We need a closed-loop stepper motor with a built-in holding brake and a 1,000-line encoder, for people who build small machines with vertical or tilted axes. When the stop circuit cuts the power, the axis has to stay where it is. Plan for 20,000 a year, on our own motor lines. We can put in dedicated tooling, but the tools have to run for years.

It bolts to a NEMA 23 face: 38.1 mm pilot 1.6 high, four 5 mm holes on a 47.14 mm square, 8 mm shaft standing 21 mm out with a 15 mm flat, 7.5 across. The body stays within 58 mm square, except that connectors may stand up on one side, to 80 mm overall. We have 150 mm behind the mounting face and can carry 2.2 kg. It steps 1.8 degrees, holds 2.8 N m, and should still give 0.8 N m at 1,000 rpm. The coupling or pulley pulls sideways with 75 N, 10 mm out from the face. The brake must hold the same 2.8 N m unpowered, and the shaft shouldn't rock more than 1 degree with it shut.

Our existing drive gives 4 A a phase, 5 A for short boosts, chopped from 48 V. It also has a 24 V brake output, give or take 10%, and 5 V for the encoder, and it expects differential A and B signals. Full current can be on all day in 40 °C air, with the bracket taking away about 0.3 W per degree. The machines are dry but dusty. Cables must unplug, with no way to swap them, and service must be able to open the encoder end while the brake still holds the load.

## Design

## What 2.8 N m in a 58 mm square asks for

The drive fixes 4 A a phase and the face fixes the frame, so torque has to come from rotor diameter, rotor length and magnets. A step of 1.8° with two phases needs 50 rotor teeth: 360 / (50 × 4) = 1.8.

Three load cases size the rest:

- **Running:** 2.8 N m at the shaft with 75 N sideways, 10 mm ahead of the face.
- **Power off:** 2.8 N m through the brake.
- **Heat:** 4 A in both phases with the brake open, in air of 40 °C.

## Choices that set the layout

| Question | Options | Result |
|---|---|---|
| Rotor | 30 mm across, longer | At equal force per area, 42 mm of rotor iron becomes 42 × (37.84/30)² = 67 mm. The motor grows from 134 to 159 mm behind the face: too long |
| | **37.84 mm across, 47 long** | Fits, but leaves shallow slots and hot windings |
| Magnets | One ring between two cups | One magnet face must feed twice the iron |
| | **Two rings, four cups** | Each 35 mm ring feeds two 10.5 mm cups |
| Brake | Permanent magnet | The coil must cancel the magnet's field, so release depends on both voltage and temperature |
| | **Springs, released by a coil** | More coil current only pulls harder |
| Encoder | Magnetic, at the shaft's end | Would need shielding from the brake coil close by |
| | **Optical, behind a partition** | Needs protection from lining dust, which the partition gives in part |

From the front come motor, brake and encoder. The seams lie 11.5, 63.5, 76 and 114 mm behind the face.

## Keeping an air gap of 0.08 mm open

The stator bore is 38 mm and the rotor 37.84, so the gap is 0.08 a side. The wound stack is honed and the rotor is ground on its own journals. Each bell has a 37.99 mm ring that enters the honed bore by 1.5 mm, coaxial with its bearing seat within 0.02. Errors, heat and magnetic pull may take 0.061 of the gap at worst, an estimate still to be tested.

The stator has eight poles of six teeth, set at 7° against the rotor's 7.2°, so that the teeth of one pole don't cog together. The two middle cups are the same sheets turned over. Their teeth stand a quarter pitch off the shaft's flat, so turning them gives the half pitch of 3.6°.

## Windings and heat

Each pole has 27 turns of 0.71 mm wire, and four coils in series make a phase of 0.65 ohm. Two phases lose 2 × 4² × 0.65 = 21 W cold, about 27 W hot, and the open brake adds 9 W. The bracket takes 0.3 W/K and some 0.037 m² of surface about 0.46 W/K, so the case rises 36 / 0.76 = 47 K, to 87 °C. The windings should reach about 97 °C. Iron loss while turning must still be worked out: with 2 W more from the brake at 26.4 V, it may add 0.76 × 13 = 10 W before the case reaches the code disc's 100 °C.

At 1,000 rpm the phases see 833 Hz. About 6 mH then gives 31 ohm of reactance, so inductance limits the current far more than resistance does. More turns would cost speed. The estimate is 1 N m there.

## Shaft and bearings

The 608 bearings are centred 6 and 69 mm behind the face. The 75 N load gives 75 × 79/63 = 94 N on the front one. At the 7.5 mm relief beside it, bending is about 28 MPa and torsion 34 MPa, together 65 MPa. Sharp corners (2.7 and 2.2 times) make it 150, below the yield and fatigue strength of stainless 303, about 240 each. This steel is also non-magnetic, so the shaft doesn't short the magnets. A wave washer pushes the rotor back with 45 N, which keeps the code disc in place. A picked shim takes up the stack's length error.

## A brake that holds without power

Nine springs give about 24 N each, 217 N in all. On two faces at a mean radius of 18.6 mm, with friction of 0.45, they hold 217 × 2 × 0.0186 × 0.45 = 3.6 N m. One face would hold only 1.8. The rated 2.8 N m remains down to a friction value of 0.35.

The inner pole faces the armature with 358 mm² and the outer with about 600. At 1.36 T on the inner pole's face, the pull is about 420 N across the 0.15 mm gap. Armature, disc and spacers are each finished to 0.01 mm, which sets the gap to 0.03 without an adjuster.

## Pieces and processes at 20,000 a year

| Pieces | Material | Process, and what it asks |
|---|---|---|
| Bells, brake housing, cover | Aluminium A380 | Die-cast with 0.6 to 1° of outside draft; 0.4 mm stock on turned faces |
| Stator and rotor sheets | Electrical steel M400-50A, 0.5 | Progressive die; round tooth gaps of 1.4 and interlocking pegs |
| Insulators, hood, socket shell | PA6-GF30 | Moulded |
| Bobbin | PBT-GF30 | Moulded, with two slides |
| Gasket | NBR | Pressed |
| Shaft, spacers | Stainless 303 | Turned, ground |
| Magnet body | Mild steel S235 | Turned, milled, zinc-plated |
| Armature, brake plate | Steel DC01 | Blanked, ground, phosphated |
| Friction disc | Bakelite, as a phenolic-bonded lining | Hot-pressed, broached, faced |
| Brake hub | Sintered steel | Pressed with spline and flat |
| Brake springs | Spring steel | Coiled, with closed ends |
| Code disc hub | Aluminium 6061-T6 | Turned |
| Ring board, encoder board | FR4 | Etched |

Zinc castings would add about 0.37 kg to roughly 0.25 kg of aluminium ones, and leave little or nothing of the margin under 2.2 kg. Magnets, bearings, wave washer, shim, code disc, reader, line driver, sockets, O-rings, warning label and screws are bought.

## Sockets on one side

The coil ends wrap round 16 pins, which a ring board joins to a four-way socket rated at 6.5 A, above the 5 A boost. Brake and encoder share an eight-way socket in the hood. The two sockets differ in ways and pitch, and both are keyed. Inside, eight leads end in two plugs that drop through the housing and the cover, so the harness goes in after the cover.

The reader gives A and B as single signals, but the drive expects pairs. A line driver on the encoder board, rated to 125 °C, makes them. At 3 V across 100 ohm the two pairs take 60 mA; with 25 for the reader and 3 for the driver itself, the 5 V supply gives about 90 mA.

## Assembly, and opening it under load

1. Stack, insulate, wind, varnish and hone the stator; solder on its ring board.
2. Bond the cups and magnets on the shaft, grind the rotor and press on the bearings.
3. Close the bells round stator and rotor with two M3 × 70 screws.
4. Fit the hub. Build the brake round a splined mandrel, screw it into its housing and slide the housing on.
5. Tighten two M3 × 80 screws from the front.
6. Fit code disc, encoder board, cover, harness and hood, and stick the warning label on the cover.

The four cover screws pass through the housing into the rear bell. With them out, the two 80 mm screws and a dowel still hold the housing: 2.8 / 0.0295 = 95 N on the dowel alone is 13 MPa in the bell, where A380 yields near 160. Service takes off the hood, pulls the plugs and removes the cover with the brake shut.

## Check against the brief

| Target | Verdict |
|---|---|
| NEMA 23 face and shaft | Met: pilot 38.1 × 1.6, 5 mm holes on 47.14, shaft 8 × 21, flat 15 long, 7.5 across |
| 58 mm square; 80 mm over connectors | Met: 57 and 72, plus a thin coat of paint; the power plug, not in the model yet, must fit the 16 above its socket |
| 150 mm behind the face | Met: 134, with the cover's boss |
| 2.2 kg | Met: about 1.75 |
| 1.8° step, 1,000 lines | Met |
| 2.8 N m holding | To be tested; estimate 2.9 hot, at the widest gap |
| 0.8 N m at 1,000 rpm | To be tested; estimate 1 |
| 75 N on the shaft | Strength met; air gap under load to be tested |
| Brake holds 2.8 N m | 3.6 by calculation; friction to be tested hot and worn. The axis's drop before the brake closes must be worked out with the buyer's load; the stop circuit may have to cut the phases later |
| Rocking within 1° | To be tested; 0.8 at nominal sizes, with tolerances of spline and guides still to be set |
| Drive's supplies | Phases and differential signals met; buyer to confirm 90 mA at 5 V and 0.54 A for the brake; brake release at 21.6 V, hot, to be tested |
| Full current in 40 °C air | To be tested; code disc and reader allow 100 °C |
| Dust | To be tested; O-rings, gasket and bearing shields |
| Unplugging; service under load | Met |
| 20,000 a year | Sheet dies make up to 2.1 million strokes a year, casting dies 20,000; tool life isn't shown and must be agreed with the toolmaker; line rates to be tested |

These weak spots remain, and the first three stay open:

- Holding torque has little margin. If the test falls short, stack and rotor must grow into the 16 mm left behind.
- There is no temperature sensor, and the case gets hot enough to burn. A hot-surface label on the cover's rear warns of it, and the instructions must tell the machine's builder to keep the motor out of reach but open to the air, which takes over half its heat. The buyer must say whether that will do, or the drive has to lower its standstill current.
- The brake can't be adjusted; the coil should lift it up to a worn gap of about 0.28 mm. How many stops that allows depends on the buyer's load.
- The reader's polycarbonate ears need dry screws at low torque.
- Shaft and sockets aren't sealed against water.

design.py (build123d, millimetres) builds the pieces and their assembly, and ends with product, the parts list, where each made piece names the folder of its shop programs. Its other words: bodies: what moves as one, the first standing still; joins: how the copies of a body hold; joints: a tree, each at 0 in the pose drawn; after: joints that move first; flexible: thin and springy; stops: copies that meet at the end of a range; springs: their two ends; cables: drawn only; order: each copy with the way it comes from, and how far; show: about six seconds of the product at work; stands: false if it is held, hung or bolted down; mounted: what a wall, door or bench holds; in_place: wound, tied or threaded where it sits; carries: the load of its use; yearly: how many are made in a year; spec: the ratings, loads, sizes and flows of such a product; drives: what moves each axis; tools: tool points with their payload; tolerances: datums, sizes and fits that matter, by piece. Part 1 of 2:

FILE: design.py
"""Closed-loop hybrid stepper motor, NEMA 23, with spring-applied holding brake and 1000-line encoder.

Round pieces are built about their own z axis, which in the product is the shaft's axis and points to the rear.
Seen from the rear, their x points right and their y up. Sizes ending in _Z count from the mounting face.
"""

from math import cos, radians, sin, tan

from build123d import *


# Frame
FRAME = 57
AXIS_H = FRAME / 2
MOUNT_PITCH, MOUNT_D = 47.14, 5  # NEMA 23
PILOT_D, PILOT_H = 38.1, 1.6  # NEMA 23 pilot
FLANGE_T, FLANGE_R = 4, 2.5
FLUTE_R, STACK_FLUTE_R, EDGE_R = 5, 5.5, 1.2  # the corner flutes are concentric with the mounting holes
STACK_Z, REAR_BELL_Z, HOUSING_Z, COVER_Z, END_Z = 11.5, 63.5, 76, 114, 133
STACK_L, REAR_BELL_L = REAR_BELL_Z - STACK_Z, HOUSING_Z - REAR_BELL_Z
HOUSING_L, COVER_L = COVER_Z - HOUSING_Z, END_Z - COVER_Z
SEAM = 0.5  # chamfer on both edges where rear bell and brake housing meet
LUG_X, LUG_Y = 25.3, 15.2
COVER_SCREWS = [(LUG_X, LUG_Y), (-LUG_Y, LUG_X), (-LUG_X, -LUG_Y), (LUG_Y, -LUG_X)]
TIE_SCREWS = [(x, -y) for x, y in COVER_SCREWS]
COVER_HEAD_DEPTH, COVER_HEAD_R = 3, 3.2
MOTOR_SCREWS, HOUSING_SCREWS = TIE_SCREWS[::2], TIE_SCREWS[1::2]  # two end in the rear bell, two go on into the brake housing
M3, M3_CLOSE, M3_CLEAR, M25, M25_CLOSE, M25_CLEAR = 3, 3.2, 3.4, 2.5, 2.7, 2.8
TIE_SCREW_L, HOUSING_SCREW_L, TIE_HEAD_DEPTH, TIE_HEAD_R = 70, 80, 2.8, 3.6  # the heads stay 0.4 under the mounting face
HOUSING_TAP = 8
HOUSING_DOWEL, HOUSING_DOWEL_D, HOUSING_DOWEL_L, HOUSING_DOWEL_OUT = MOTOR_SCREWS[0], 3, 8, 2.5  # clocks the housing on the rear bell
DOWEL_GRIP, DOWEL_PLAY, DOWEL_CHAMFER, HOUSING_DOWEL_DEPTH = 0.02, 0.1, 0.3, 7

# Die castings
STOCK, ROUND_STOCK = 0.4, 0.25  # left on the faces and on the diameters that are turned
BELL_DRAFT, HOUSING_DRAFT, COVER_DRAFT, COVER_EDGE_R = 1, 0.6, 0.8, 0.6
CORE_DRAFT, RING_DRAFT, HOUSING_CORE_DRAFT, COVER_CORE_DRAFT, CAST_R = 3, 2, 1.4, 2.4, 0.8
LEAD_IN = 0.4  # chamfer on spigots, seats and shaft ends
POCKET_AF, POCKET_R = 52.5, 3  # octagonal room for the coil ends, which leaves 0.8 beside the screws
FRONT_POCKET, REAR_POCKET = 7.7, 9.5
CENTRING_H, CENTRING_PLAY, CENTRING_RELIEF = 1.5, 0.01, 0.25  # ring that enters the stator's honed bore
CENTRING_BORE, BEARING_BOSS_D, BEARING_BOSS_DROP = 33.4, 26.4, 1.5
FRONT_HOLE_D, REAR_HOLE_D = 10, 16
SPIGOT_D, SPIGOT_BORE, SPIGOT_H, SPIGOT_PLAY, RECESS_H = 52, 47.4, 3, 0.04, 3.5
ORING_BORE, ORING_CORD, GROOVE_D, GROOVE_W, GROOVE_AT = 50, 1, 50.4, 1.3, 0.9
CORE_D = 51.3  # mouth of housing and cover as cast
PARTITION_T, PARTITION_HOLE_D, HOUSING_BORE, BRAKE_SEAT_H = 2.5, 9, 51.5, 3
COVER_WALL = 2.5
BOSS_D, BOSS_TOP_D, BOSS_H = 49, 39, 1
CABLE_HOLE_D, CABLE_HOLE_Z = 11, 123  # over the encoder's socket
BRAKE_WINDOW_D, BRAKE_WINDOW_Z = 7, 107.5  # over the brake's socket
LABEL_SIDE, LABEL_R, LABEL_T = 25, 2, 0.2  # hot-surface warning on the cover's boss

# Stator: 8 poles of 6 teeth
SHEET = 0.5
STATOR_SHEETS = round(STACK_L / SHEET)  # the die counts them off by height, to half a sheet
INTERLOCK_D, INTERLOCK_H, INTERLOCK_GRIP = 2, 0.25, 0.02  # half-sheared pegs, which the die presses into the next sheet
POLES, POLE_TEETH, ROTOR_TEETH = 8, 6, 50
POLE_PITCH, TOOTH_PITCH = 360 / POLES, 360 / ROTOR_TEETH
POLE_TOOTH_PITCH = 7  # closer than the rotor's, so that the teeth of one pole don't cog together
# The wound stator's bore is honed, and the rotor is ground on its journals; the bells' rings and bearing seats centre one in the other.
BORE_D, AIR_GAP, STACK_STOCK = 38, 0.08, 0.08
GAP_COAXIALITY = 0.02  # of each bell's centring ring to its bearing seat
TOOTH_GAP_D, TOOTH_GAP_SINK = 1.4, 0.1
POLE_W, SHOE_AT, YOKE_AT, SLOT_MOUTH, SLOT_R = 6, 21, 25.1, 2, 0.6
INSULATOR_T, INSULATOR_H, INSULATOR_AF, INSULATOR_BORE, INSULATOR_DRAFT = 1, 7, 51.8, 39.8, 0.6
LINER_T, LINER_LIP, SLOT_LINING = 0.19, 4.4, 0.2  # the liner lies on the iron, and the coil on the liner
LINER_L, LINER_R = STACK_L + 2 * INSULATOR_T, SLOT_R - SLOT_LINING
COIL_GAP, COIL_HEAD, WIRE_D = 1.8, 5.4, 0.71  # 27 turns a pole fill 79% of their room, beside a lane for a needle of 1.5
POST_AT, POST_PITCH, POST_H, POST_NOTCH = 20.05, 12.4, 4.5, 6.6  # a terminal pin stands at each end of each pole's guard
TERMINAL_L, TERMINAL_DEPTH, TERMINAL_PLAY = 6.5, 2.5, 0.04

# Ring board and power socket
RING_BOARD_Z = REAR_BELL_Z + INSULATOR_H
RING_BOARD_T, RING_BOARD_AF, RING_BOARD_BORE, RING_BOARD_R = 1, 51.4, 39.7, 2
TAB_W, TAB_TOP, LEAD_HOLE_D = 11, 31, 0.85
WAY_PITCH, PIN_D, POWER_PIN_Y = 2.5, 0.6, 26.8
POWER_PINS = [((k - 1.5) * WAY_PITCH, POWER_PIN_Y) for k in range(4)]
SOCKET_W, POWER_SOCKET_T, POWER_SOCKET_FOOT, POWER_SOCKET_TOP = 11, 4.6, 27.5, 35.2
SHELL_W, SHELL_L, SHELL_DRAFT = 15, 12, 0.6
SHELL_BASE_H, SHELL_GROOVE, SHELL_H, SHELL_CAP_W, SHELL_TOP_W = 3.5, 0.8, 6, 14.4, 13.4
DOVETAIL_W, DOVETAIL_H, DOVETAIL_ANGLE, DOVETAIL_DRAFT, DOVETAIL_PLAY, SHELL_PLAY = 14.2, 2.2, 30, 2, 0.1, 0.1  # epoxy fills both plays

# Rotor: four cups of 21 sheets and two magnet rings
ROTOR_D = BORE_D - 2 * AIR_GAP
CUP_SHEETS, MAGNET_D, MAGNET_BORE, MAGNET_T = 21, 35, 10.2, 2.5
CUP_L = CUP_SHEETS * SHEET
ROTOR_L = 4 * CUP_L + 2 * MAGNET_T  # made up to this length within half a sheet, by the count in its cups
ROTOR_Z = STACK_Z + (STACK_L - ROTOR_L) / 2
ROTOR_BORE, ROTOR_FLAT, INTERLOCK_R = 10, 4.3, 12
BEARING_BORE, BEARING_D, BEARING_W, INNER_RING_D, SHIELD_BORE = 8, 22, 7, 12.5, 13  # 608-ZZ
BALL_D, OUTER_RING_BORE, SHIELD_T = 3.97, 17.6, 0.4
BALL_CIRCLE_R = (BEARING_BORE + BEARING_D) / 4
BEARING_SETBACK = 2  # from the ends of the stack
FRONT_BEARING_Z, REAR_BEARING_Z = STACK_Z - BEARING_SETBACK - BEARING_W, REAR_BELL_Z + BEARING_SETBACK
WAVE_D, WAVE_BORE, WAVE_T, WAVE_ROOM, WAVE_PRELOAD = 21.4, 16.4, 0.3, 0.9, 0.3  # 45 N as fitted
SHIM_D, SHIM_BORE, SHIM_T = 21.9, 16, 0.5  # picked from 0.1 to 1, to the measured stack, so that the washer has its room within 0.05
FRONT_SEAT, REAR_SEAT = BEARING_SETBACK + BEARING_W + WAVE_ROOM + SHIM_T, BEARING_SETBACK + BEARING_W

# Shaft
SHAFT_D, SHAFT_OUT, FLAT_L, FLAT_AT = 8, 21, 15, 3.5  # NEMA 23 shaft, 7.5 across its flat
JOURNAL_D, COLLAR_D, TAIL_D = 8.005, 11.5, 6.96  # journals k5
SEAT_PLAY, ROTOR_PLAY, FLAT_PLAY, RELIEF_W, RELIEF_DEPTH = 0.04, 0.02, 0.03, 0.8, 0.25
CLIP_BORE, CLIP_D, CLIP_T, CLIP_GROOVE_W = 6, 12, 0.7, 0.75  # DIN 6799
SHAFT_END_Z, CENTRE_D = 130, 2.5

# Brake: 24 V, 3.6 N m
BRAKE_D, BRAKE_L, BRAKE_BORE, ARMATURE_BORE = 51, 23, 8, 13
POLE_FACE_Z = COVER_Z - PARTITION_T - BRAKE_L
COIL_ROOM_BORE, COIL_ROOM_D, COIL_ROOM_L = 25, 40, 18
COIL_ROOM_R = (COIL_ROOM_BORE + COIL_ROOM_D) / 4
BRAKE_GAP, ARMATURE_T, DISC_T, PLATE_T = 0.15, 3.8, 2.5, 2.3  # armature, disc and spacers are each finished to 0.01, which sets the gap to 0.03
ARMATURE_Z = POLE_FACE_Z - BRAKE_GAP - ARMATURE_T
DISC_Z = ARMATURE_Z - DISC_T
PLATE_Z = DISC_Z - PLATE_T
PLATE_D, PLATE_BORE, BOLT_CIRCLE_R = 51, 28.5, 22.5
PLATE_SINK_D, PLATE_HEAD_D, PLATE_HEAD_RIM, PLATE_SCREW_L = 5.3, 4.7, 0.4, 14  # ISO 7046, M2.5
SPACER_D, SPACER_L, GUIDE_D, SPACER_TAP = 4, POLE_FACE_Z - DISC_Z, 4.1, 6
SPRING_D, SPRING_WIRE, SPRING_COILS, SPRING_FREE = 3.2, 0.6, 12, 15  # 24 N each as fitted
SPRING_POCKET_D, SPRING_POCKET_L = 3.4, 11
SPRING_L = SPRING_POCKET_L + BRAKE_GAP
DISC_D, DISC_FACE_BORE, DISC_RELIEF, DISC_BOSS_D, DISC_BOSS_L, DISC_DRAFT = 40.4, 34, 0.3, 27, 5, 1
# With the brake shut, the spline lets the shaft rock by 0.55 degrees, and the armature's guides by 0.25 more.
SPLINE_TEETH, SPLINE_ROOT_D, SPLINE_D, SPLINE_W, SPLINE_PLAY, SPLINE_MOUTH = 12, 18, 22, 2.5, 0.05, 0.6
HUB_Z, HUB_L, HUB_NOSE_D, HUB_NOSE_L = 77, 7, 18.4, 1.6
BOBBIN_D, BOBBIN_L, BOBBIN_WALL, BOBBIN_PLAY, BOBBIN_DRAFT = 39.4, 17.6, 1.1, 0.1, 0.55
BRAKE_NOTCH_W, LEAD_TUBE_D, LEAD_TUBE_BORE, LEAD_TUBE_L = 5, 4.8, 2.8, 0.8  # the bobbin's collar clocks it in the socket's notch
BRAKE_WAYS, BRAKE_MOUTH, BRAKE_SOCKET_Z = 2, 25.3, POLE_FACE_Z + COIL_ROOM_L

# Encoder
PAD_W, PAD_H = 5.9, 4.5
BOARD_Z = COVER_Z + PAD_H
BOARD_D, BOARD_T, BOARD_SLOT = 48, 1.6, 8
DOWEL_D, DOWEL_L, DOWEL_CLEAR = 2, 12, 2.4
DISC_HUB_Z, DISC_HUB_L, DISC_HUB_D, DISC_HUB_BORE, DISC_HUB_FLAT = 124, 6.5, 12, 6, 2.5
DISC_PILOT_D, DISC_PILOT_L, DISC_FLANGE_D, DISC_FLANGE_T, SET_SCREW_AT = 10, 0.8, 15, 0.8, 3.5
CODE_DISC_D, CODE_DISC_T, CODE_DISC_PLAY, BOND_LINE = 25.4, 0.2, 0.02, 0.03  # 1000 lines on a radius of 11
CODE_DISC_Z = DISC_HUB_Z + DISC_PILOT_L - BOND_LINE - CODE_DISC_T
READER_Y, READER_W, READER_L, READER_H, READER_SLOT = -14, 11, 10, 8, 1.7
READER_GAP = 0.45  # behind the disc; the wider gap ahead takes the rotor's float on its wave washer
EAR_W, EAR_T, EAR_DOWEL_X, EAR_SCREW_X, EAR_PLAY = 6, 2.5, 7.4, 11.8, 0.02  # each of the reader's ears has a dowel and a screw into the housing
READER_PINS = [((k - 2) * 2, READER_Y - 4) for k in range(5)]
BOARD_STAY = (9.5, 16)  # a third screw, beside the socket
HEADER_L, HEADER_H, HEADER_PITCH, HEADER_END = 5.5, 3.4, 1.25, 0.9
PLUG_IN, PLUG_OUT, PLUG_END, PLUG_GRIP = 3.5, 5.5, 0.3, 0.04  # friction lock
ENCODER_WAYS, HEADER_MOUTH = 6, 24.2
HEADER_PINS = [((k - (ENCODER_WAYS - 1) / 2) * HEADER_PITCH, HEADER_MOUTH - HEADER_L + 0.6) for k in range(ENCODER_WAYS)]
READER_HOLE_D, HEADER_HOLE_D = 0.8, 0.55
DRIVER_AT, DRIVER_W, DRIVER_L, DRIVER_H, DRIVER_SPAN, DRIVER_PITCH = (-15, 3), 3.9, 9.9, 1.7, 6, 1.27  # SO-16, under the code disc's edge

# Hood, built upright: x along the motor, z up from its rim
HOOD_Z, HOOD_L, HOOD_W, HOOD_H, HOOD_TOP_W, HOOD_SKIRT = 115, 34, 32, 13.8, 22, 5
HOOD_REAR_SLOPE, HOOD_FRONT_SLOPE = 4.8, 1.5
HOOD_WALL, HOOD_DRAFT, HOOD_BOSS_R = 2, 1, 3.6
HOOD_SCREW_PITCH, HOOD_RECESS_R = 17, 3.2
HOOD_SCREW_SPAN = 22.8  # keeps a wall between their threads and the upper cover screw's hole
HOOD_SCREWS = [(a * HOOD_SCREW_PITCH / 2, b * HOOD_SCREW_SPAN / 2) for a in (-1, 1) for b in (-1, 1)]
GASKET_T, GASKET_GAP, GASKET_INSET = 1.5, 1.2, 0.5  # squeezed by a fifth
SLEEVE_D, SLEEVE_L, SLEEVE_GRIP = 4.5, 6.3, 0.05  # the screws clamp steel sleeves on the castings, which set that squeeze
SLEEVE_FLANGE_D, SLEEVE_FLANGE_T = 5.8, 1.2  # holds the screw's tip off the brake's magnet body
HOOD_RIM = FRAME + GASKET_GAP
SIGNAL_SOCKET_L, SIGNAL_SOCKET_W, SIGNAL_SOCKET_H, SIGNAL_PITCH = 9, 12.6, 7.4, 3
SIGNAL_RIB, SIGNAL_SOCKET_OUT = 1, 1.05  # 21 stay free before its mouth, for the plug and its wires
LEAD_D, LEAD_BEND = 0.8, 2.7  # AWG 28

UP = (Align.CENTER, Align.CENTER, Align.MIN)
DOWN = (Align.CENTER, Align.CENTER, Align.MAX)


def polar(r, angle):
    return r * cos(radians(angle)), r * sin(radians(angle))


def rotated(point, angle):
    c, s = polar(1, angle)
    return (point[0] * c - point[1] * s, point[0] * s + point[1] * c, *point[2:])


def lean(height, angle):
    return height * tan(radians(angle))


SPACERS = [polar(BOLT_CIRCLE_R, a) for a in range(0, 360, 120)]
SPRINGS = [polar(BOLT_CIRCLE_R, a) for a in range(0, 360, 30) if a % 120]
BRAKE_SCREWS = [polar(COIL_ROOM_R, a) for a in range(30, 360, 120)]
BRAKE_LEADS = (0, COIL_ROOM_R)
READER_SCREWS = [(-EAR_SCREW_X, READER_Y), (EAR_SCREW_X, READER_Y)]
BOARD_SCREWS = [*READER_SCREWS, BOARD_STAY]
DOWELS = [(-EAR_DOWEL_X, READER_Y), (EAR_DOWEL_X, READER_Y)]
COIL_ENDS = [[rotated((POST_AT, side * POST_PITCH / 2), k * POLE_PITCH) for side in (-1, 1)] for k in range(POLES)]
TERMINALS = [end for pair in COIL_ENDS for end in pair]
STATOR_INTERLOCKS = COVER_SCREWS  # the last sheet's pegs stand in the rear bell's tapped holes
ROTOR_INTERLOCKS = [polar(INTERLOCK_R, a) for a in range(45, 360, 90)]
STATOR_GAPS = [polar(BORE_D / 2 + TOOTH_GAP_SINK, k * POLE_PITCH + (g - (POLE_TEETH - 2) / 2) * POLE_TOOTH_PITCH)
               for k in range(POLES) for g in range(POLE_TEETH - 1)]
# A quarter pitch off the flat: a sheet that is turned over stands half a pitch (3.6 degrees) from its neighbour.
ROTOR_GAPS = [polar(ROTOR_D / 2 - TOOTH_GAP_SINK, 90 + (k + 0.25) * TOOTH_PITCH) for k in range(ROTOR_TEETH)]


# Shared sketches and bodies

def profile(corners, plane=Plane.XZ):
    """A closed outline through corners (u, v) or (u, v, radius); on the XZ plane u is the radius and v the height."""
    with BuildSketch(plane) as outline:
        Polygon(*[corner[:2] for corner in corners], align=None)
        for u, v, radius in (corner for corner in corners if len(corner) == 3):
            fillet(outline.vertices().sort_by_distance((u, v, 0))[0], radius)
    return outline.sketch


def ring(bore, outside, start, end):
    return profile([(bore / 2, start), (outside / 2, start), (outside / 2, end), (bore / 2, end)])


def drafted(outline, start, end, angle, end_radius=0):
    """A prism that narrows from height start to height end."""
    with BuildPart() as prism:
        extrude(outline, abs(end - start), taper=angle)
        if end_radius:
            fillet(prism.faces().sort_by(Axis.Z)[-1].edges(), end_radius)
        if end < start:
            mirror(about=Plane.XY, mode=Mode.REPLACE)
    return prism.part.moved(Location((0, 0, start)))


def fluted_outline(flute_r=FLUTE_R):
    with BuildSketch() as outline:
        Rectangle(FRAME, FRAME)
        spread = MOUNT_PITCH - 2 * flute_r + FRAME
        with GridLocations(spread, spread, 2, 2):
            RectangleRounded(FRAME, FRAME, flute_r, mode=Mode.SUBTRACT)
        fillet([v for v in outline.vertices() if max(abs(v.X), abs(v.Y)) > FRAME / 2 - 0.01], EDGE_R)
    return outline.sketch


def octagon(across_flats, radius):
    return profile([(*polar(across_flats / 2 / cos(radians(POLE_PITCH / 2)), (k + 0.5) * POLE_PITCH), radius) for k in range(POLES)], Plane.XY)


def slot_outline(centre, radius, way, length=20):
    """A round end about centre that opens toward the angle way."""
    with BuildSketch() as outline:
        with Locations(Vector(centre) + Vector(polar(length / 2, way))):
            SlotCenterToCenter(length, 2 * radius, rotation=way)
    return outline.sketch


def d_hole(diameter, flat_at):
    with BuildSketch() as hole:
        Circle(diameter / 2)
        with Locations((0, flat_at)):
            Rectangle(diameter, diameter, align=(Align.CENTER, Align.MIN), mode=Mode.SUBTRACT)
    return hole.sketch


def bell_core(depth, seat):
    """The room in an end bell as cast, from the stack's face (z = 0) outward: coil pocket, centring ring and bearing boss."""
    top, floor = -CENTRING_H - STOCK, seat - STOCK
    ring_r, ring_bore, boss_r, seat_r = BORE_D / 2 + ROUND_STOCK, CENTRING_BORE / 2, BEARING_BOSS_D / 2, BEARING_D / 2 - ROUND_STOCK
    ring_lean, boss_lean = lean(depth - top, CORE_DRAFT), lean(depth - BEARING_BOSS_DROP, CORE_DRAFT)
    with BuildPart() as core:
        add(drafted(octagon(POCKET_AF, POCKET_R), -STOCK, depth, RING_DRAFT, CAST_R))
        Cylinder(ring_r, seat, align=UP)
        revolve(profile([(0, floor), (seat_r - lean(floor - BEARING_BOSS_DROP, CORE_DRAFT), floor, CAST_R), (seat_r, BEARING_BOSS_DROP),
                         (boss_r, BEARING_BOSS_DROP), (boss_r + boss_lean, depth, CAST_R), (ring_bore - ring_lean, depth, CAST_R),
                         (ring_bore, top), (ring_r, top), (ring_r + lean(depth - top, RING_DRAFT), depth, CAST_R), (ring_r + 2, depth),
                         (ring_r + 2, seat + 1), (0, seat + 1)]), Axis.Z, mode=Mode.SUBTRACT)
    return core.part


def centring_ring():
    top, ring_r, bore = -CENTRING_H - STOCK, BORE_D / 2 + ROUND_STOCK, CENTRING_BORE / 2
    return profile([(bore, top), (ring_r, top), (ring_r + lean(3, RING_DRAFT), top + 3), (bore - lean(3, CORE_DRAFT), top + 3)])


def bell_turning(seat):
    """What the lathe takes off an end bell in one chucking: rim, centring ring and bearing seat."""
    r, seat_r = (BORE_D - CENTRING_PLAY) / 2, BEARING_D / 2
    return profile([(0, seat), (seat_r, seat), (seat_r, BEARING_BOSS_DROP + LEAD_IN), (seat_r + 2 * LEAD_IN, BEARING_BOSS_DROP - LEAD_IN),
                    (seat_r + 2 * LEAD_IN, -CENTRING_H), (r - LEAD_IN, -CENTRING_H), (r, LEAD_IN - CENTRING_H), (r, CENTRING_RELIEF),
                    (r + 1, CENTRING_RELIEF), (r + 1, 0), (FRAME, 0), (FRAME, -5), (0, -5)])


def spigot_casting(face):
    r, bore, h = SPIGOT_D / 2 + 0.3, SPIGOT_BORE / 2, SPIGOT_H + STOCK
    return profile([(bore - 2, face - 1), (r + 1.2, face - 1), (r + 1.2, face + STOCK), (r + 0.2, face + STOCK, CAST_R), (r, face + h), (bore + 0.3, face + h), (bore, face, CAST_R), (bore - 2, face)])


def spigot_turning(face):
    """What the lathe takes off round a housing spigot, with its O-ring groove."""
    r, groove, top = (SPIGOT_D - SPIGOT_PLAY) / 2, face + GROOVE_AT, face + SPIGOT_H
    return profile([(r, face), (FRAME, face), (FRAME, top + 1), (SPIGOT_BORE / 2 - 0.5, top + 1), (SPIGOT_BORE / 2 - 0.5, top), (r - LEAD_IN, top), (r, top - LEAD_IN),
                    (r, groove + GROOVE_W), (GROOVE_D / 2, groove + GROOVE_W), (GROOVE_D / 2, groove), (r, groove)])


def recess_corners():
    """The faced rim of housing or cover, and the recess that takes a spigot and its O-ring."""
    r = SPIGOT_D / 2
    return [(0, -2), (FRAME, -2), (FRAME, 0), (r + LEAD_IN, 0), (r, LEAD_IN + 0.3), (r, RECESS_H)]


def cored_hole(narrow_d, start, end, angle=CORE_DRAFT + 1):
    """A cast hole that widens from height start to height end."""
    with BuildPart() as pin:
        revolve(profile([(0, start), (narrow_d / 2, start), (narrow_d / 2 + lean(abs(end - start), angle), end), (0, end)]), Axis.Z)
    return pin.part


def spigot_well(face):
    """Inside a spigot the face stays as cast, without stock."""
    with BuildPart() as well:
        with Locations((0, 0, face)):
            Cylinder(SPIGOT_D / 2, 1, align=UP)
    return well.part


def top_face(z):
    """A plane above the motor's top at z, looking down, for the hood's holes."""
    return Plane((0, AXIS_H + 1, z), x_dir=(1, 0, 0), z_dir=(0, -1, 0))


# Front bell

def tie_recesses():
    return [drafted(slot_outline(p, TIE_HEAD_R, -90 * k, 6), -STOCK, TIE_HEAD_DEPTH, CORE_DRAFT, 0.5) for k, p in enumerate(TIE_SCREWS)]


def flipped_at(z):
    return Location((0, 0, z), (0, 180, 0))


def shaft_hole():
    return cored_hole(FRONT_HOLE_D, -PILOT_H - STOCK, FLANGE_T)


def front_bell_casting():
    with BuildSketch() as flange:
        RectangleRounded(FRAME, FRAME, FLANGE_R)
    with BuildPart() as bell:
        add(drafted(flange.sketch, -STOCK, FLANGE_T, BELL_DRAFT))
        add(drafted(fluted_outline(), -STOCK, STACK_Z + STOCK, BELL_DRAFT))
        with Locations((0, 0, -STOCK)):
            Cone(PILOT_D / 2 + 0.3, PILOT_D / 2 + 0.4, PILOT_H, align=DOWN)
        add(bell_core(FRONT_POCKET, FRONT_SEAT).moved(flipped_at(STACK_Z)), mode=Mode.SUBTRACT)
        revolve(centring_ring().moved(flipped_at(STACK_Z)), Axis.Z)
        add(shaft_hole(), mode=Mode.SUBTRACT)
        add(tie_recesses(), mode=Mode.SUBTRACT)
    return bell.part


def make_front_bell():
    r = PILOT_D / 2
    with BuildPart() as bell:
        add(front_bell_casting())
        revolve(bell_turning(FRONT_SEAT).moved(flipped_at(STACK_Z)), Axis.Z, mode=Mode.SUBTRACT)
        revolve(profile([(0, -PILOT_H), (r - LEAD_IN, -PILOT_H), (r, LEAD_IN - PILOT_H), (r, 0), (FRAME, 0), (FRAME, -5), (0, -5)]), Axis.Z, mode=Mode.SUBTRACT)
        with GridLocations(MOUNT_PITCH, MOUNT_PITCH, 2, 2):
            Hole(MOUNT_D / 2)
        with Locations(TIE_SCREWS):
            Hole(M3_CLOSE / 2)
    return bell.part


# Rear bell

def dovetail_corners(play, top):
    foot = AXIS_H - DOVETAIL_H
    half = [(DOVETAIL_W / 2 + play + lean(DOVETAIL_H, DOVETAIL_ANGLE), foot), (DOVETAIL_W / 2 + play - lean(top - AXIS_H, DOVETAIL_ANGLE), top)]
    return half + [(-x, y) for x, y in reversed(half)]


def shell_notch():
    """The dovetail in the rear bell's top wall, open to the front."""
    corners = dovetail_corners(DOVETAIL_PLAY, AXIS_H + 2)
    foot = corners[0][0]
    return drafted(profile([(foot, POCKET_AF / 2 - 3), *corners, (-foot, POCKET_AF / 2 - 3)], Plane.XY), -STOCK, REAR_POCKET, DOVETAIL_DRAFT)


def rear_shaft_hole():
    return cored_hole(REAR_HOLE_D, REAR_BELL_L, REAR_SEAT - 1)


def rear_bell_casting():
    with BuildPart() as bell:
        add(drafted(fluted_outline(), -STOCK, REAR_BELL_L + STOCK, BELL_DRAFT))
        chamfer(bell.faces().sort_by(Axis.Z)[-1].edges(), SEAM + STOCK / 2)
        add(spigot_well(REAR_BELL_L), mode=Mode.SUBTRACT)
        revolve(spigot_casting(REAR_BELL_L), Axis.Z)
        add(bell_core(REAR_POCKET, REAR_SEAT), mode=Mode.SUBTRACT)
        revolve(centring_ring(), Axis.Z)
        add(rear_shaft_hole(), mode=Mode.SUBTRACT)
        add(shell_notch(), mode=Mode.SUBTRACT)
    return bell.part


def make_rear_bell():
    with BuildPart() as bell:
        add(rear_bell_casting())
        revolve(bell_turning(REAR_SEAT), Axis.Z, mode=Mode.SUBTRACT)
        revolve(spigot_turning(REAR_BELL_L), Axis.Z, mode=Mode.SUBTRACT)
        for places, diameter in ((MOTOR_SCREWS + COVER_SCREWS, M3), (HOUSING_SCREWS, M3_CLOSE)):
            with Locations(places):
                Hole(diameter / 2)
        with Locations((*HOUSING_DOWEL, REAR_BELL_L)):
            CounterSinkHole((HOUSING_DOWEL_D + DOWEL_PLAY) / 2, HOUSING_DOWEL_D / 2 + DOWEL_CHAMFER, HOUSING_DOWEL_OUT + 0.3, counter_sink_angle=90)
    return bell.part


# Brake housing

def housing_core():
    floor, r, bore = HOUSING_L - PARTITION_T - STOCK, CORE_D / 2, HOUSING_BORE / 2 - 0.3
    with BuildPart() as core:
        revolve(profile([(0, -STOCK), (r, -STOCK), (r - 0.2, RECESS_H - STOCK - 0.5), (bore, RECESS_H - STOCK), (bore - lean(floor - RECESS_H, HOUSING_CORE_DRAFT), floor, CAST_R), (0, floor)]), Axis.Z)
    return core.part


def partition_hole():
    return cored_hole(PARTITION_HOLE_D, HOUSING_L - PARTITION_T - STOCK, HOUSING_L)


def housing_casting():
    with BuildSketch() as pads:
        with Locations([(side * (EAR_DOWEL_X + EAR_SCREW_X) / 2, READER_Y) for side in (-1, 1)]):
            SlotCenterToCenter(EAR_SCREW_X - EAR_DOWEL_X, PAD_W)
        with Locations(BOARD_STAY):
            Circle(PAD_W / 2)
    with BuildPart() as housing:
        add(drafted(fluted_outline(), HOUSING_L + STOCK, -STOCK, HOUSING_DRAFT))
        chamfer(housing.faces().sort_by(Axis.Z)[0].edges(), SEAM + STOCK / 2)
        add(spigot_well(HOUSING_L), mode=Mode.SUBTRACT)
        revolve(spigot_casting(HOUSING_L), Axis.Z)
        add(drafted(pads.sketch, HOUSING_L, HOUSING_L + PAD_H + STOCK, CORE_DRAFT))
        well = housing.faces().filter_by(Plane.XY).filter_by_position(Axis.Z, HOUSING_L - 0.01, HOUSING_L + 0.01)[0]
        fillet([edge for wire in well.inner_wires() for edge in wire.edges()], 0.5)
        add(housing_core(), mode=Mode.SUBTRACT)
        add(partition_hole(), mode=Mode.SUBTRACT)
    return housing.part


def make_brake_housing():
    floor = HOUSING_L - PARTITION_T
    seat = floor - BRAKE_SEAT_H
    step = (HOUSING_BORE - BRAKE_D) / 2
    with BuildPart() as housing:
        add(housing_casting())
        revolve(profile(recess_corners() + [(HOUSING_BORE / 2, RECESS_H), (HOUSING_BORE / 2, seat - 2 * step), (BRAKE_D / 2, seat), (BRAKE_D / 2, floor), (0, floor)]),
                Axis.Z, mode=Mode.SUBTRACT)
        revolve(spigot_turning(HOUSING_L), Axis.Z, mode=Mode.SUBTRACT)
        with Locations((0, 0, HOUSING_L + PAD_H)):
            Cylinder(SPIGOT_D / 2, 1, align=UP, mode=Mode.SUBTRACT)
        for places, diameter in ((COVER_SCREWS + BRAKE_SCREWS, M3_CLEAR), (BOARD_SCREWS, M25)):
            with Locations(places):
                Hole(diameter / 2)
        with Locations([(x, y, HOUSING_L + PAD_H) for x, y in DOWELS]):
            CounterSinkHole((DOWEL_D - DOWEL_GRIP) / 2, DOWEL_D / 2 + DOWEL_CHAMFER, counter_sink_angle=90)
        with Locations(HOUSING_SCREWS):
            Cylinder(M3 / 2, HOUSING_TAP, align=UP, mode=Mode.SUBTRACT)
            Cylinder((M3 - 0.5) / 2, HOUSING_TAP + 1, align=UP, mode=Mode.SUBTRACT)
        with Locations(Location((*HOUSING_DOWEL, 0), (180, 0, 0))):
            CounterSinkHole((HOUSING_DOWEL_D - DOWEL_GRIP) / 2, HOUSING_DOWEL_D / 2 + DOWEL_CHAMFER, HOUSING_DOWEL_DEPTH, counter_sink_angle=90)
        with BuildSketch(top_face(HOOD_Z - HOOD_SCREW_PITCH / 2 - HOUSING_Z)):
            with GridLocations(HOOD_SCREW_SPAN, 0, 2, 1):
                Circle(M25 / 2)
        with BuildSketch(top_face(BRAKE_WINDOW_Z - HOUSING_Z)):
            Circle(BRAKE_WINDOW_D / 2)
        extrude(amount=10, mode=Mode.SUBTRACT)
    return housing.part


# Encoder cover

def cover_core():
    floor, r = COVER_L - COVER_WALL, CORE_D / 2
    with BuildPart() as core:
        revolve(profile([(0, -STOCK), (r, -STOCK), (r - lean(floor, COVER_CORE_DRAFT), floor, 2), (BOSS_D / 2 - 2, floor), (BOSS_TOP_D / 2 - 1, floor + BOSS_H), (0, floor + BOSS_H)]), Axis.Z)
    return core.part


def cover_recesses():
    """Pockets for the screw heads, open to the side and to the flute."""
    left, low, far = LUG_X - COVER_HEAD_R, LUG_Y - COVER_HEAD_R, AXIS_H + 2
    corner = [(left, low, COVER_HEAD_R), (far, low), (far, LUG_Y + 2 * COVER_HEAD_R), (left, LUG_Y + 2 * COVER_HEAD_R)]
    return [drafted(profile([rotated(c, a) for c in corner], Plane.XY), COVER_L, COVER_L - COVER_HEAD_DEPTH, CORE_DRAFT) for a in range(0, 360, 90)]


def cover_casting():
    with BuildPart() as cover:
        add(drafted(fluted_outline(), -STOCK, COVER_L, COVER_DRAFT, COVER_EDGE_R))
        with Locations((0, 0, COVER_L)):
            Cone(BOSS_D / 2, BOSS_TOP_D / 2, BOSS_H, align=UP)
        add(cover_recesses(), mode=Mode.SUBTRACT)
        add(cover_core(), mode=Mode.SUBTRACT)
    return cover.part


def make_cover():
    with BuildPart() as cover:
        add(cover_casting())
        revolve(profile(recess_corners() + [(0, RECESS_H)]), Axis.Z, mode=Mode.SUBTRACT)
        with Locations(COVER_SCREWS):
            Hole(M3_CLEAR / 2)
        with BuildSketch(top_face(HOOD_Z + HOOD_SCREW_PITCH / 2 - COVER_Z)):
            with GridLocations(HOOD_SCREW_SPAN, 0, 2, 1):
                Circle(M25 / 2)
        with BuildSketch(top_face(CABLE_HOLE_Z - COVER_Z)):
            Circle(CABLE_HOLE_D / 2)
        extrude(amount=10, mode=Mode.SUBTRACT)
    return cover.part


# Stator

def slot_corners(inset=0.0, radius=None):
    """The winding slot on the x axis, with its mouth running into the bore; inset moves its walls inward."""
    half_pitch, r = POLE_PITCH / 2, [radius] if radius else []
    shoe, yoke, side = SHOE_AT + inset, YOKE_AT - inset, POLE_W / 2 + inset
    tip = shoe / cos(radians(half_pitch)) - lean(SLOT_MOUTH / 2, half_pitch)
    half = [(BORE_D / 2 - 1.5, -SLOT_MOUTH / 2), (tip, -SLOT_MOUTH / 2), rotated((shoe, side, *r), -half_pitch), rotated((yoke, side, *r), -half_pitch)]
    return half + [(yoke / cos(radians(half_pitch)), 0, *r)] + [(x, -y, *rest) for x, y, *rest in reversed(half)]


def interlocked(outline, places):
    """A sheet with a pit below and a peg above at each place."""
    with BuildPart() as sheet:
        extrude(outline, SHEET)
        with Locations(places):
            Cylinder(INTERLOCK_D / 2, INTERLOCK_H, align=UP, mode=Mode.SUBTRACT)
            with Locations((0, 0, SHEET)):
                Cylinder((INTERLOCK_D + INTERLOCK_GRIP) / 2, INTERLOCK_H, align=UP)
    return sheet.part


def make_stator_lamination():
    slot = profile(slot_corners(radius=SLOT_R), Plane.XY)
    with BuildSketch() as outline:
        add(fluted_outline(STACK_FLUTE_R))
        Circle(BORE_D / 2, mode=Mode.SUBTRACT)
        with PolarLocations(0, POLES, POLE_PITCH / 2):
            add(slot, mode=Mode.SUBTRACT)
        with Locations(STATOR_GAPS):
            Circle(TOOTH_GAP_D / 2, mode=Mode.SUBTRACT)
        with Locations(TIE_SCREWS):
            Circle(M3_CLEAR / 2, mode=Mode.SUBTRACT)
    return interlocked(outline.sketch, STATOR_INTERLOCKS)


def insulator_windows():
    window = profile(slot_corners(radius=SLOT_R), Plane.XY)
    with BuildPart() as windows:
        with BuildSketch():
            Circle(INSULATOR_BORE / 2)
            with PolarLocations(0, POLES, POLE_PITCH / 2):
                add(window)
        extrude(amount=INSULATOR_T)
    return windows.part


def make_insulator():
    """Nylon end cap of the stack: a plate whose windows go over the slot liners, a rim that stops them, and on each pole shoe a guard with two terminal posts."""
    rim_inside = YOKE_AT - SLOT_LINING + lean(INSULATOR_H, INSULATOR_DRAFT)
    with BuildSketch() as guards:
        RegularPolygon(SHOE_AT, POLES, major_radius=False, rotation=POLE_PITCH / 2)
        Circle(INSULATOR_BORE / 2, mode=Mode.SUBTRACT)
        with PolarLocations(SHOE_AT, POLES, POLE_PITCH / 2):
            Rectangle(POLE_W, SLOT_MOUTH, mode=Mode.SUBTRACT)
    with BuildSketch() as notches:
        with PolarLocations(SHOE_AT, POLES, POLE_PITCH / 2):
            Rectangle(POLE_W, POST_NOTCH)
    with BuildPart() as insulator:
        add(drafted(octagon(INSULATOR_AF, 1.5), 0, INSULATOR_H, INSULATOR_DRAFT))
        add(drafted(octagon(2 * rim_inside, SLOT_R), INSULATOR_H, INSULATOR_T, INSULATOR_DRAFT), mode=Mode.SUBTRACT)
        add(insulator_windows(), mode=Mode.SUBTRACT)
        add(drafted(guards.sketch, INSULATOR_T, INSULATOR_H, INSULATOR_DRAFT))
        add(drafted(notches.sketch, INSULATOR_H, POST_H, INSULATOR_DRAFT), mode=Mode.SUBTRACT)
        with Locations([(x, y, POST_H) for x, y in TERMINALS]):
            Hole((PIN_D + TERMINAL_PLAY) / 2, TERMINAL_DEPTH)
    return insulator.part


def make_terminal_pin():
    with BuildPart() as pin:
        Cylinder(PIN_D / 2, TERMINAL_L, align=UP)
        chamfer(pin.edges().filter_by(GeomType.CIRCLE), PIN_D / 3)
    return pin.part


def liner_corners(inset):
    """One face of a slot liner, from lip to lip."""
    lip = rotated((SHOE_AT + inset, POLE_W / 2 + LINER_LIP), -POLE_PITCH / 2)
    return [lip, *slot_corners(inset)[2:-2], (lip[0], -lip[1])]


def make_slot_liner():
    outer, inner = liner_corners(SLOT_LINING - LINER_T), liner_corners(SLOT_LINING)
    folded = lambda corners, radius: [corners[0], *[(*c, radius) for c in corners[1:-1]], corners[-1]]
    with BuildPart() as liner:
        extrude(profile(folded(outer, LINER_R + LINER_T) + folded(inner, LINER_R)[::-1], Plane.XY), LINER_L, dir=(0, 0, 1))
    return liner.part


def make_coil():
    """The winding of the pole on the x axis, centred on the stack, with each end wrapped round its terminal pin."""
    inner, outer, side, corner = SHOE_AT + SLOT_LINING, YOKE_AT - SLOT_LINING, POLE_W / 2 + SLOT_LINING, 0.6 * LINER_R
    pole = [(inner, side + corner), (inner + corner, side), (outer - corner, side), (outer, side + corner)]
    wrap_z = STACK_L / 2 + POST_H
    with BuildPart() as coil:
        for at in (inner, outer):
            with BuildSketch(Plane.YZ.offset(at)):
                RectangleRounded(2 * lean(at, POLE_PITCH / 2) - COIL_GAP / cos(radians(POLE_PITCH / 2)), LINER_L + 2 * COIL_HEAD, COIL_HEAD)
        loft(ruled=True)
        extrude(profile(pole + [(x, -y) for x, y in reversed(pole)], Plane.XY), LINER_L / 2, both=True, mode=Mode.SUBTRACT)
        with Locations([(x, y, wrap_z) for x, y in COIL_ENDS[0]]):
            Cylinder(PIN_D / 2 + WIRE_D, 2 * WIRE_D, align=UP)
            with Locations((0, 0, 0.6 * WIRE_D)):
                Cylinder(WIRE_D / 2, COIL_HEAD / 2, rotation=(0, 90, 0), align=UP)
            Cylinder(PIN_D / 2 + 0.01, 2 * WIRE_D, align=UP, mode=Mode.SUBTRACT)
    return coil.part


def ring_board_outline():
    with BuildSketch() as outline:
        add(octagon(RING_BOARD_AF, RING_BOARD_R))
        Rectangle(TAB_W, TAB_TOP, align=(Align.CENTER, Align.MIN))
        fillet([v for v in outline.vertices() if abs(abs(v.X) - TAB_W / 2) < 0.01], 0.6)
        Circle(RING_BOARD_BORE / 2, mode=Mode.SUBTRACT)
    return outline.sketch


def make_ring_board():
    with BuildPart() as board:
        extrude(ring_board_outline(), RING_BOARD_T)
        with Locations(TERMINALS + POWER_PINS):
            Hole(LEAD_HOLE_D / 2)
    return board.part


def make_power_socket():
    """Right-angle header under the ring board's tab; its mouth looks up, and one chamfered cell keys the plug."""
    middle, cell = -POWER_SOCKET_T / 2, WAY_PITCH - 0.5
    with BuildPart() as socket:
        with Locations((0, POWER_SOCKET_FOOT, 0)):
            Box(SOCKET_W, POWER_SOCKET_TOP - POWER_SOCKET_FOOT, POWER_SOCKET_T, align=(Align.CENTER, Align.MIN, Align.MAX))
        with BuildSketch(Plane((0, POWER_SOCKET_TOP, middle), (1, 0, 0), (0, -1, 0))) as cells:
            with GridLocations(WAY_PITCH, 0, 4, 1):
                Rectangle(cell, cell + 1)
            chamfer(cells.vertices().group_by(Axis.X)[0], 0.6)
            with GridLocations(WAY_PITCH, 0, 4, 1):
                Circle(PIN_D / 2, mode=Mode.SUBTRACT)
        extrude(amount=6, mode=Mode.SUBTRACT)
        with Locations([(x, y, middle) for x, y in POWER_PINS]):
            Cylinder(PIN_D / 2, RING_BOARD_T + 0.8 - middle, align=UP)
            Box(PIN_D + 0.1, 2 * (POWER_SOCKET_FOOT - POWER_PIN_Y), PIN_D)
    return socket.part


def shell_room():
    """The room for socket and tab, open below, and the socket's window in the cap."""
    front, back = INSULATOR_H - POWER_SOCKET_T - SHELL_PLAY, REAR_POCKET + SHELL_PLAY
    roof, width = TAB_TOP + 0.6, SOCKET_W + 2 * SHELL_PLAY
    with BuildSketch() as room:
        with Locations((0, -(front + back) / 2)):
            Rectangle(width + 0.3, back - front + 0.3)
    with BuildSketch() as window:
        with Locations((0, POWER_SOCKET_T / 2 - INSULATOR_H)):
            Rectangle(width + 0.1, POWER_SOCKET_T + 2 * SHELL_PLAY + 0.1)
    with BuildPart() as both:
        add(drafted(room.sketch, AXIS_H - DOVETAIL_H - 1, roof, SHELL_DRAFT), rotation=(-90, 0, 0))
        add(drafted(window.sketch, roof, AXIS_H + SHELL_H, SHELL_DRAFT), rotation=(-90, 0, 0))
    return both.part


def make_socket_shell():
    base, cap, neck = AXIS_H + SHELL_BASE_H, AXIS_H + SHELL_BASE_H + SHELL_GROOVE, SHELL_W / 2 - SHELL_GROOVE
    half = dovetail_corners(0, AXIS_H)[:2] + [(SHELL_W / 2, AXIS_H), (SHELL_W / 2, base), (neck, base), (neck, cap), (SHELL_CAP_W / 2, cap),
                                              (SHELL_CAP_W / 2, cap + 0.6), (SHELL_TOP_W / 2, AXIS_H + SHELL_H)]
    inward = lean(SHELL_L, SHELL_DRAFT)
    flank = lean(SHELL_L, DOVETAIL_DRAFT) / cos(radians(DOVETAIL_ANGLE)) + lean(inward, DOVETAIL_ANGLE)  # the dovetail narrows as its notch does
    rear = [(x - flank, y + inward) for x, y in half[:2]] + [(x - inward, y + way * inward) for (x, y), way in zip(half[2:], (1, -1, -1, 1, 1, 0, -1))]
    with BuildPart() as shell:
        loft([profile(side + [(-x, y) for x, y in reversed(side)], Plane.XY.offset(z)) for side, z in ((half, 0), (rear, SHELL_L))], ruled=True)
        with Locations((0, AXIS_H + inward, REAR_POCKET - SHELL_PLAY)):
            Box(2 * SHELL_W, SHELL_H, SHELL_L, align=(Align.CENTER, Align.MAX, Align.MIN), mode=Mode.SUBTRACT)
        with Locations((0, (base + cap) / 2, SHELL_L)):
            Box(2 * SHELL_W, SHELL_GROOVE + 2 * inward, 2 * SHELL_GROOVE, mode=Mode.SUBTRACT)
        add(shell_room(), mode=Mode.SUBTRACT)
    return shell.part


# Rotor

def rotor_outline():
    with BuildSketch() as outline:
        Circle(ROTOR_D / 2)
        with Locations(ROTOR_GAPS):
            Circle(TOOTH_GAP_D / 2, mode=Mode.SUBTRACT)
        add(d_hole(ROTOR_BORE, ROTOR_FLAT), mode=Mode.SUBTRACT)
    return outline.sketch


def make_rotor_lamination():
    return interlocked(rotor_outline(), ROTOR_INTERLOCKS)


def make_rotor_end_lamination():
    """Pierced where the others have pegs: it parts one cup from the next in the die."""
    with BuildPart() as lamination:
        extrude(rotor_outline(), SHEET)
        with Locations(ROTOR_INTERLOCKS):
            Hole(INTERLOCK_D / 2)
    return lamination.part


def make_magnet_ring():
    with BuildPart() as magnet:
        revolve(ring(MAGNET_BORE, MAGNET_D, 0, MAGNET_T), Axis.Z)
    return magnet.part


FRONT_SHOULDER_Z, CLIP_Z = FRONT_BEARING_Z + BEARING_W, HUB_Z + HUB_L
# Diameter, from, to
SHAFT_STEPS = [(SHAFT_D, -SHAFT_OUT, FRONT_BEARING_Z - 1), (JOURNAL_D, FRONT_BEARING_Z - 1, FRONT_SHOULDER_Z), (COLLAR_D, FRONT_SHOULDER_Z, ROTOR_Z),
               (ROTOR_BORE - ROTOR_PLAY, ROTOR_Z, REAR_BEARING_Z), (JOURNAL_D, REAR_BEARING_Z, REAR_BEARING_Z + BEARING_W + 1),
               (SHAFT_D - SEAT_PLAY, REAR_BEARING_Z + BEARING_W + 1, CLIP_Z), (TAIL_D, CLIP_Z, DISC_HUB_Z), (DISC_HUB_BORE - SEAT_PLAY / 2, DISC_HUB_Z, SHAFT_END_Z)]
# Root diameter, from, width: a relief at each shoulder, and the clip's groove
SHAFT_GROOVES = [(SHAFT_D - 2 * RELIEF_DEPTH, FRONT_SHOULDER_Z - RELIEF_W, RELIEF_W), (ROTOR_BORE - 2 * RELIEF_DEPTH, ROTOR_Z, RELIEF_W),
                 (SHAFT_D - 2 * RELIEF_DEPTH, REAR_BEARING_Z, RELIEF_W), (CLIP_BORE, CLIP_Z, CLIP_GROOVE_W), (DISC_HUB_BORE - 2 * RELIEF_DEPTH, DISC_HUB_Z, RELIEF_W)]
# Height above the axis, from, to: coupling, rotor, brake hub, code disc hub
SHAFT_FLATS = [(FLAT_AT, -SHAFT_OUT, FLAT_L - SHAFT_OUT), (ROTOR_FLAT - FLAT_PLAY, ROTOR_Z, REAR_BEARING_Z), (FLAT_AT, HUB_Z, CLIP_Z), (DISC_HUB_FLAT, DISC_HUB_Z + 1, SHAFT_END_Z)]


def make_shaft():
    with BuildPart() as shaft:
        revolve(profile([(0, -SHAFT_OUT), *[(d / 2, z) for d, start, end in SHAFT_STEPS for z in (start, end)], (0, SHAFT_END_Z)]), Axis.Z)
        ends = shaft.edges().filter_by(GeomType.CIRCLE).group_by(Axis.Z)
        chamfer(ends[0] + ends[-1], LEAD_IN)
        for z in (REAR_BEARING_Z, CLIP_Z):
            chamfer(shaft.edges().filter_by(GeomType.CIRCLE).filter_by_position(Axis.Z, z - 0.01, z + 0.01).sort_by(SortBy.RADIUS)[-1], LEAD_IN - 0.1)
        for root, start, width in SHAFT_GROOVES:
            revolve(ring(root, COLLAR_D + 1, start, start + width), Axis.Z, mode=Mode.SUBTRACT)
        for height, start, end in SHAFT_FLATS:
            with Locations((0, height, start)):
                Box(COLLAR_D, COLLAR_D, end - start, align=(Align.CENTER, Align.MIN, Align.MIN), mode=Mode.SUBTRACT)
        with Locations((0, 0, SHAFT_END_Z)):
            Cone(0, CENTRE_D / 2, CENTRE_D / 2 / tan(radians(30)), align=DOWN, mode=Mode.SUBTRACT)
    return shaft.part


def make_bearing_inner_ring():
    with BuildPart() as inner:
        revolve(ring(BEARING_BORE, INNER_RING_D, 0, BEARING_W), Axis.Z)
        with Locations((0, 0, BEARING_W / 2)):
            Torus(BALL_CIRCLE_R, BALL_D / 2 + 0.02, mode=Mode.SUBTRACT)
    return inner.part


def make_bearing_outer_ring():
    with BuildPart() as outer:
        revolve(ring(SHIELD_BORE, BEARING_D, 0, BEARING_W), Axis.Z)
        chamfer(outer.edges().filter_by(GeomType.CIRCLE).group_by(SortBy.RADIUS)[-1], 0.3)
        revolve(ring(INNER_RING_D, OUTER_RING_BORE, SHIELD_T, BEARING_W - SHIELD_T), Axis.Z, mode=Mode.SUBTRACT)
        with Locations((0, 0, BEARING_W / 2)):
            Torus(BALL_CIRCLE_R, BALL_D / 2)
    return outer.part


def make_wave_washer():
    swing = (WAVE_ROOM + WAVE_PRELOAD - WAVE_T) / 2
    wave = lambda d: Edge.make_spline([Vector(*polar(d / 2, a), swing * (1 + cos(radians(3 * a))) - WAVE_PRELOAD) for a in range(0, 360, 15)], periodic=True)
    with BuildPart() as washer:
        extrude(Face.make_surface_from_curves(wave(WAVE_BORE), wave(WAVE_D)), WAVE_T, dir=(0, 0, 1))
    return washer.part


def make_shim():
    """DIN 988"""
    with BuildPart() as shim:
        revolve(ring(SHIM_BORE, SHIM_D, 0, SHIM_T), Axis.Z)
    return shim.part

# Brake

def make_magnet_body():
    """From the pole face (z = 0) to its back, which sits on the housing's partition and has a notch for the coil's socket."""
    with BuildPart() as body:
        revolve(ring(BRAKE_BORE, BRAKE_D - SPIGOT_PLAY, 0, BRAKE_L), Axis.Z)
        chamfer(body.edges().filter_by(GeomType.CIRCLE).group_by(SortBy.RADIUS)[-1], LEAD_IN)
        revolve(ring(COIL_ROOM_BORE, COIL_ROOM_D, 0, COIL_ROOM_L), Axis.Z, mode=Mode.SUBTRACT)
        extrude(slot_outline(BRAKE_LEADS, BRAKE_NOTCH_W / 2, 90).moved(Location((0, 0, COIL_ROOM_L))), BRAKE_L, mode=Mode.SUBTRACT)
        for places, diameter, depth in ((SPRINGS, SPRING_POCKET_D, SPRING_POCKET_L), (SPACERS, M25, SPACER_TAP), (BRAKE_SCREWS, M3, BRAKE_L)):
            with Locations(places):
                Cylinder(diameter / 2, depth, align=UP, mode=Mode.SUBTRACT)
        with Locations(SPACERS):
            Cylinder((M25 - 0.45) / 2, SPACER_TAP + 1.5, align=UP, mode=Mode.SUBTRACT)
    return body.part


BARREL_R = (COIL_ROOM_BORE + BOBBIN_PLAY) / 2 + BOBBIN_WALL


def bobbin_bore():
    return cored_hole(COIL_ROOM_BORE + BOBBIN_PLAY, BOBBIN_L, 0, BOBBIN_DRAFT)


def winding_room(side):
    """Half of the room between the bobbin's flanges, which thin toward its sides."""
    thin = BOBBIN_WALL - lean(BOBBIN_D, BOBBIN_DRAFT)
    with BuildPart() as room:
        extrude(profile([(0, BOBBIN_WALL), (side * BOBBIN_D, thin), (side * BOBBIN_D, BOBBIN_L - thin), (0, BOBBIN_L - BOBBIN_WALL)], Plane.YZ), BOBBIN_D * 0.6, both=True)
        Cylinder(BARREL_R, BOBBIN_L, align=UP, mode=Mode.SUBTRACT)
    return room.part


def make_bobbin():
    with BuildPart() as bobbin:
        Cylinder(BOBBIN_D / 2, BOBBIN_L, align=UP)
        add([bobbin_bore(), winding_room(1), winding_room(-1)], mode=Mode.SUBTRACT)
        with Locations((*BRAKE_LEADS, BOBBIN_L)):
            Cone(LEAD_TUBE_D / 2, LEAD_TUBE_D / 2 - lean(LEAD_TUBE_L, BOBBIN_DRAFT), LEAD_TUBE_L, align=UP)
            add(cored_hole(LEAD_TUBE_BORE, -BOBBIN_WALL, LEAD_TUBE_L, BOBBIN_DRAFT), mode=Mode.SUBTRACT)
    return bobbin.part


def make_brake_coil():
    with BuildPart() as coil:
        revolve(ring(2 * BARREL_R, BOBBIN_D, BOBBIN_WALL, BOBBIN_L - BOBBIN_WALL), Axis.Z)
    return coil.part


def make_potting():
    face, bobbin = 0.2, COIL_ROOM_L - BOBBIN_L
    with BuildPart() as potting:
        revolve(ring(COIL_ROOM_BORE, COIL_ROOM_D, face, COIL_ROOM_L), Axis.Z)
        with Locations((0, 0, bobbin)):
            Cylinder(BOBBIN_D / 2, BOBBIN_L, align=UP, mode=Mode.SUBTRACT)
    return potting.part


def make_brake_spring():
    with BuildPart() as spring:
        revolve(ring(SPRING_D - 2 * SPRING_WIRE, SPRING_D, 0, SPRING_L), Axis.Z)
    return spring.part


def make_armature():
    with BuildPart() as armature:
        revolve(ring(ARMATURE_BORE, PLATE_D, 0, ARMATURE_T), Axis.Z)
        with Locations(SPACERS):
            Hole(GUIDE_D / 2)
    return armature.part


def make_brake_plate():
    with BuildPart() as plate:
        revolve(ring(PLATE_BORE, PLATE_D, 0, PLATE_T), Axis.Z)
        with Locations([Location(p, (180, 0, 0)) for p in SPACERS]):
            CounterSinkHole(M25_CLOSE / 2, PLATE_SINK_D / 2, counter_sink_angle=90)
    return plate.part


def make_spacer():
    with BuildPart() as spacer:
        revolve(ring(M25_CLOSE, SPACER_D, 0, SPACER_L), Axis.Z)
    return spacer.part


def spline_tooth(play):
    with BuildSketch() as tooth:
        with Locations((SPLINE_D / 2 - SPLINE_W, 0)):
            RectangleRounded(2 * (SPLINE_W + play), SPLINE_W + 2 * play, 0.5 + play)
    return tooth.sketch


def spline_outline(play=0.0):
    tooth = spline_tooth(play)
    with BuildSketch() as outline:
        Circle(SPLINE_ROOT_D / 2 + play)
        with PolarLocations(0, SPLINE_TEETH):
            add(tooth)
    return outline.sketch


def disc_body(stock=0):
    """The friction ring on its web, and a long boss that passes through the brake plate."""
    r, face, boss = DISC_D / 2, DISC_FACE_BORE / 2, DISC_BOSS_D / 2
    with BuildPart() as disc:
        revolve(profile([(0, -DISC_BOSS_L), (boss - lean(DISC_BOSS_L, DISC_DRAFT), -DISC_BOSS_L), (boss, DISC_RELIEF, 0.6), (face - 1, DISC_RELIEF), (face, -stock), (r, -stock),
                         (r, DISC_T + stock), (face, DISC_T + stock), (face - 1, DISC_T - DISC_RELIEF), (0, DISC_T - DISC_RELIEF)]), Axis.Z)
    return disc.part


def spline_taper(wide, narrow, depth):
    """The spline's room from the end of the disc's boss inward, with its play falling from wide to narrow."""
    with BuildPart() as space:
        for play, z in ((wide, 0), (narrow, depth)):
            with BuildSketch(Plane.XY.offset(z)):
                add(spline_tooth(play))
        loft(ruled=True)
    with BuildPart() as taper:
        with Locations((0, 0, -DISC_BOSS_L)):
            Cone(SPLINE_ROOT_D / 2 + wide, SPLINE_ROOT_D / 2 + narrow, depth, align=UP)
            with PolarLocations(0, SPLINE_TEETH):
                add(space.part)
    return taper.part


def spline_mouth(stock=0):
    """The chamfer on the tips and flanks of the disc's teeth, where the hub enters."""
    return spline_taper(SPLINE_PLAY + SPLINE_MOUTH, SPLINE_PLAY - stock, SPLINE_MOUTH + stock)


def make_friction_disc():
    with BuildPart() as disc:
        add(disc_body())
        extrude(spline_outline(SPLINE_PLAY), DISC_BOSS_L, both=True, mode=Mode.SUBTRACT)
        add(spline_mouth(), mode=Mode.SUBTRACT)
    return disc.part


def hub_bore():
    return d_hole(SHAFT_D, FLAT_AT + FLAT_PLAY)


def make_brake_hub():
    """Its conical nose centres the friction disc before the housing's spigot closes."""
    r, shoulder = SPLINE_D / 2, HUB_L - HUB_NOSE_L
    with BuildPart() as hub:
        extrude(spline_outline(), HUB_L)
        revolve(profile([(HUB_NOSE_D / 2, HUB_L), (r - 0.25, shoulder), (r + 1, shoulder), (r + 1, HUB_L)]), Axis.Z, mode=Mode.SUBTRACT)
        extrude(hub_bore(), HUB_L, mode=Mode.SUBTRACT)
    return hub.part


def make_clip():
    with BuildPart() as clip:
        with BuildSketch():
            Circle(CLIP_D / 2)
            Circle(CLIP_BORE / 2, mode=Mode.SUBTRACT)
            Rectangle(CLIP_BORE * 0.88, CLIP_D, align=(Align.CENTER, Align.MAX), mode=Mode.SUBTRACT)
        extrude(amount=CLIP_T)
    return clip.part
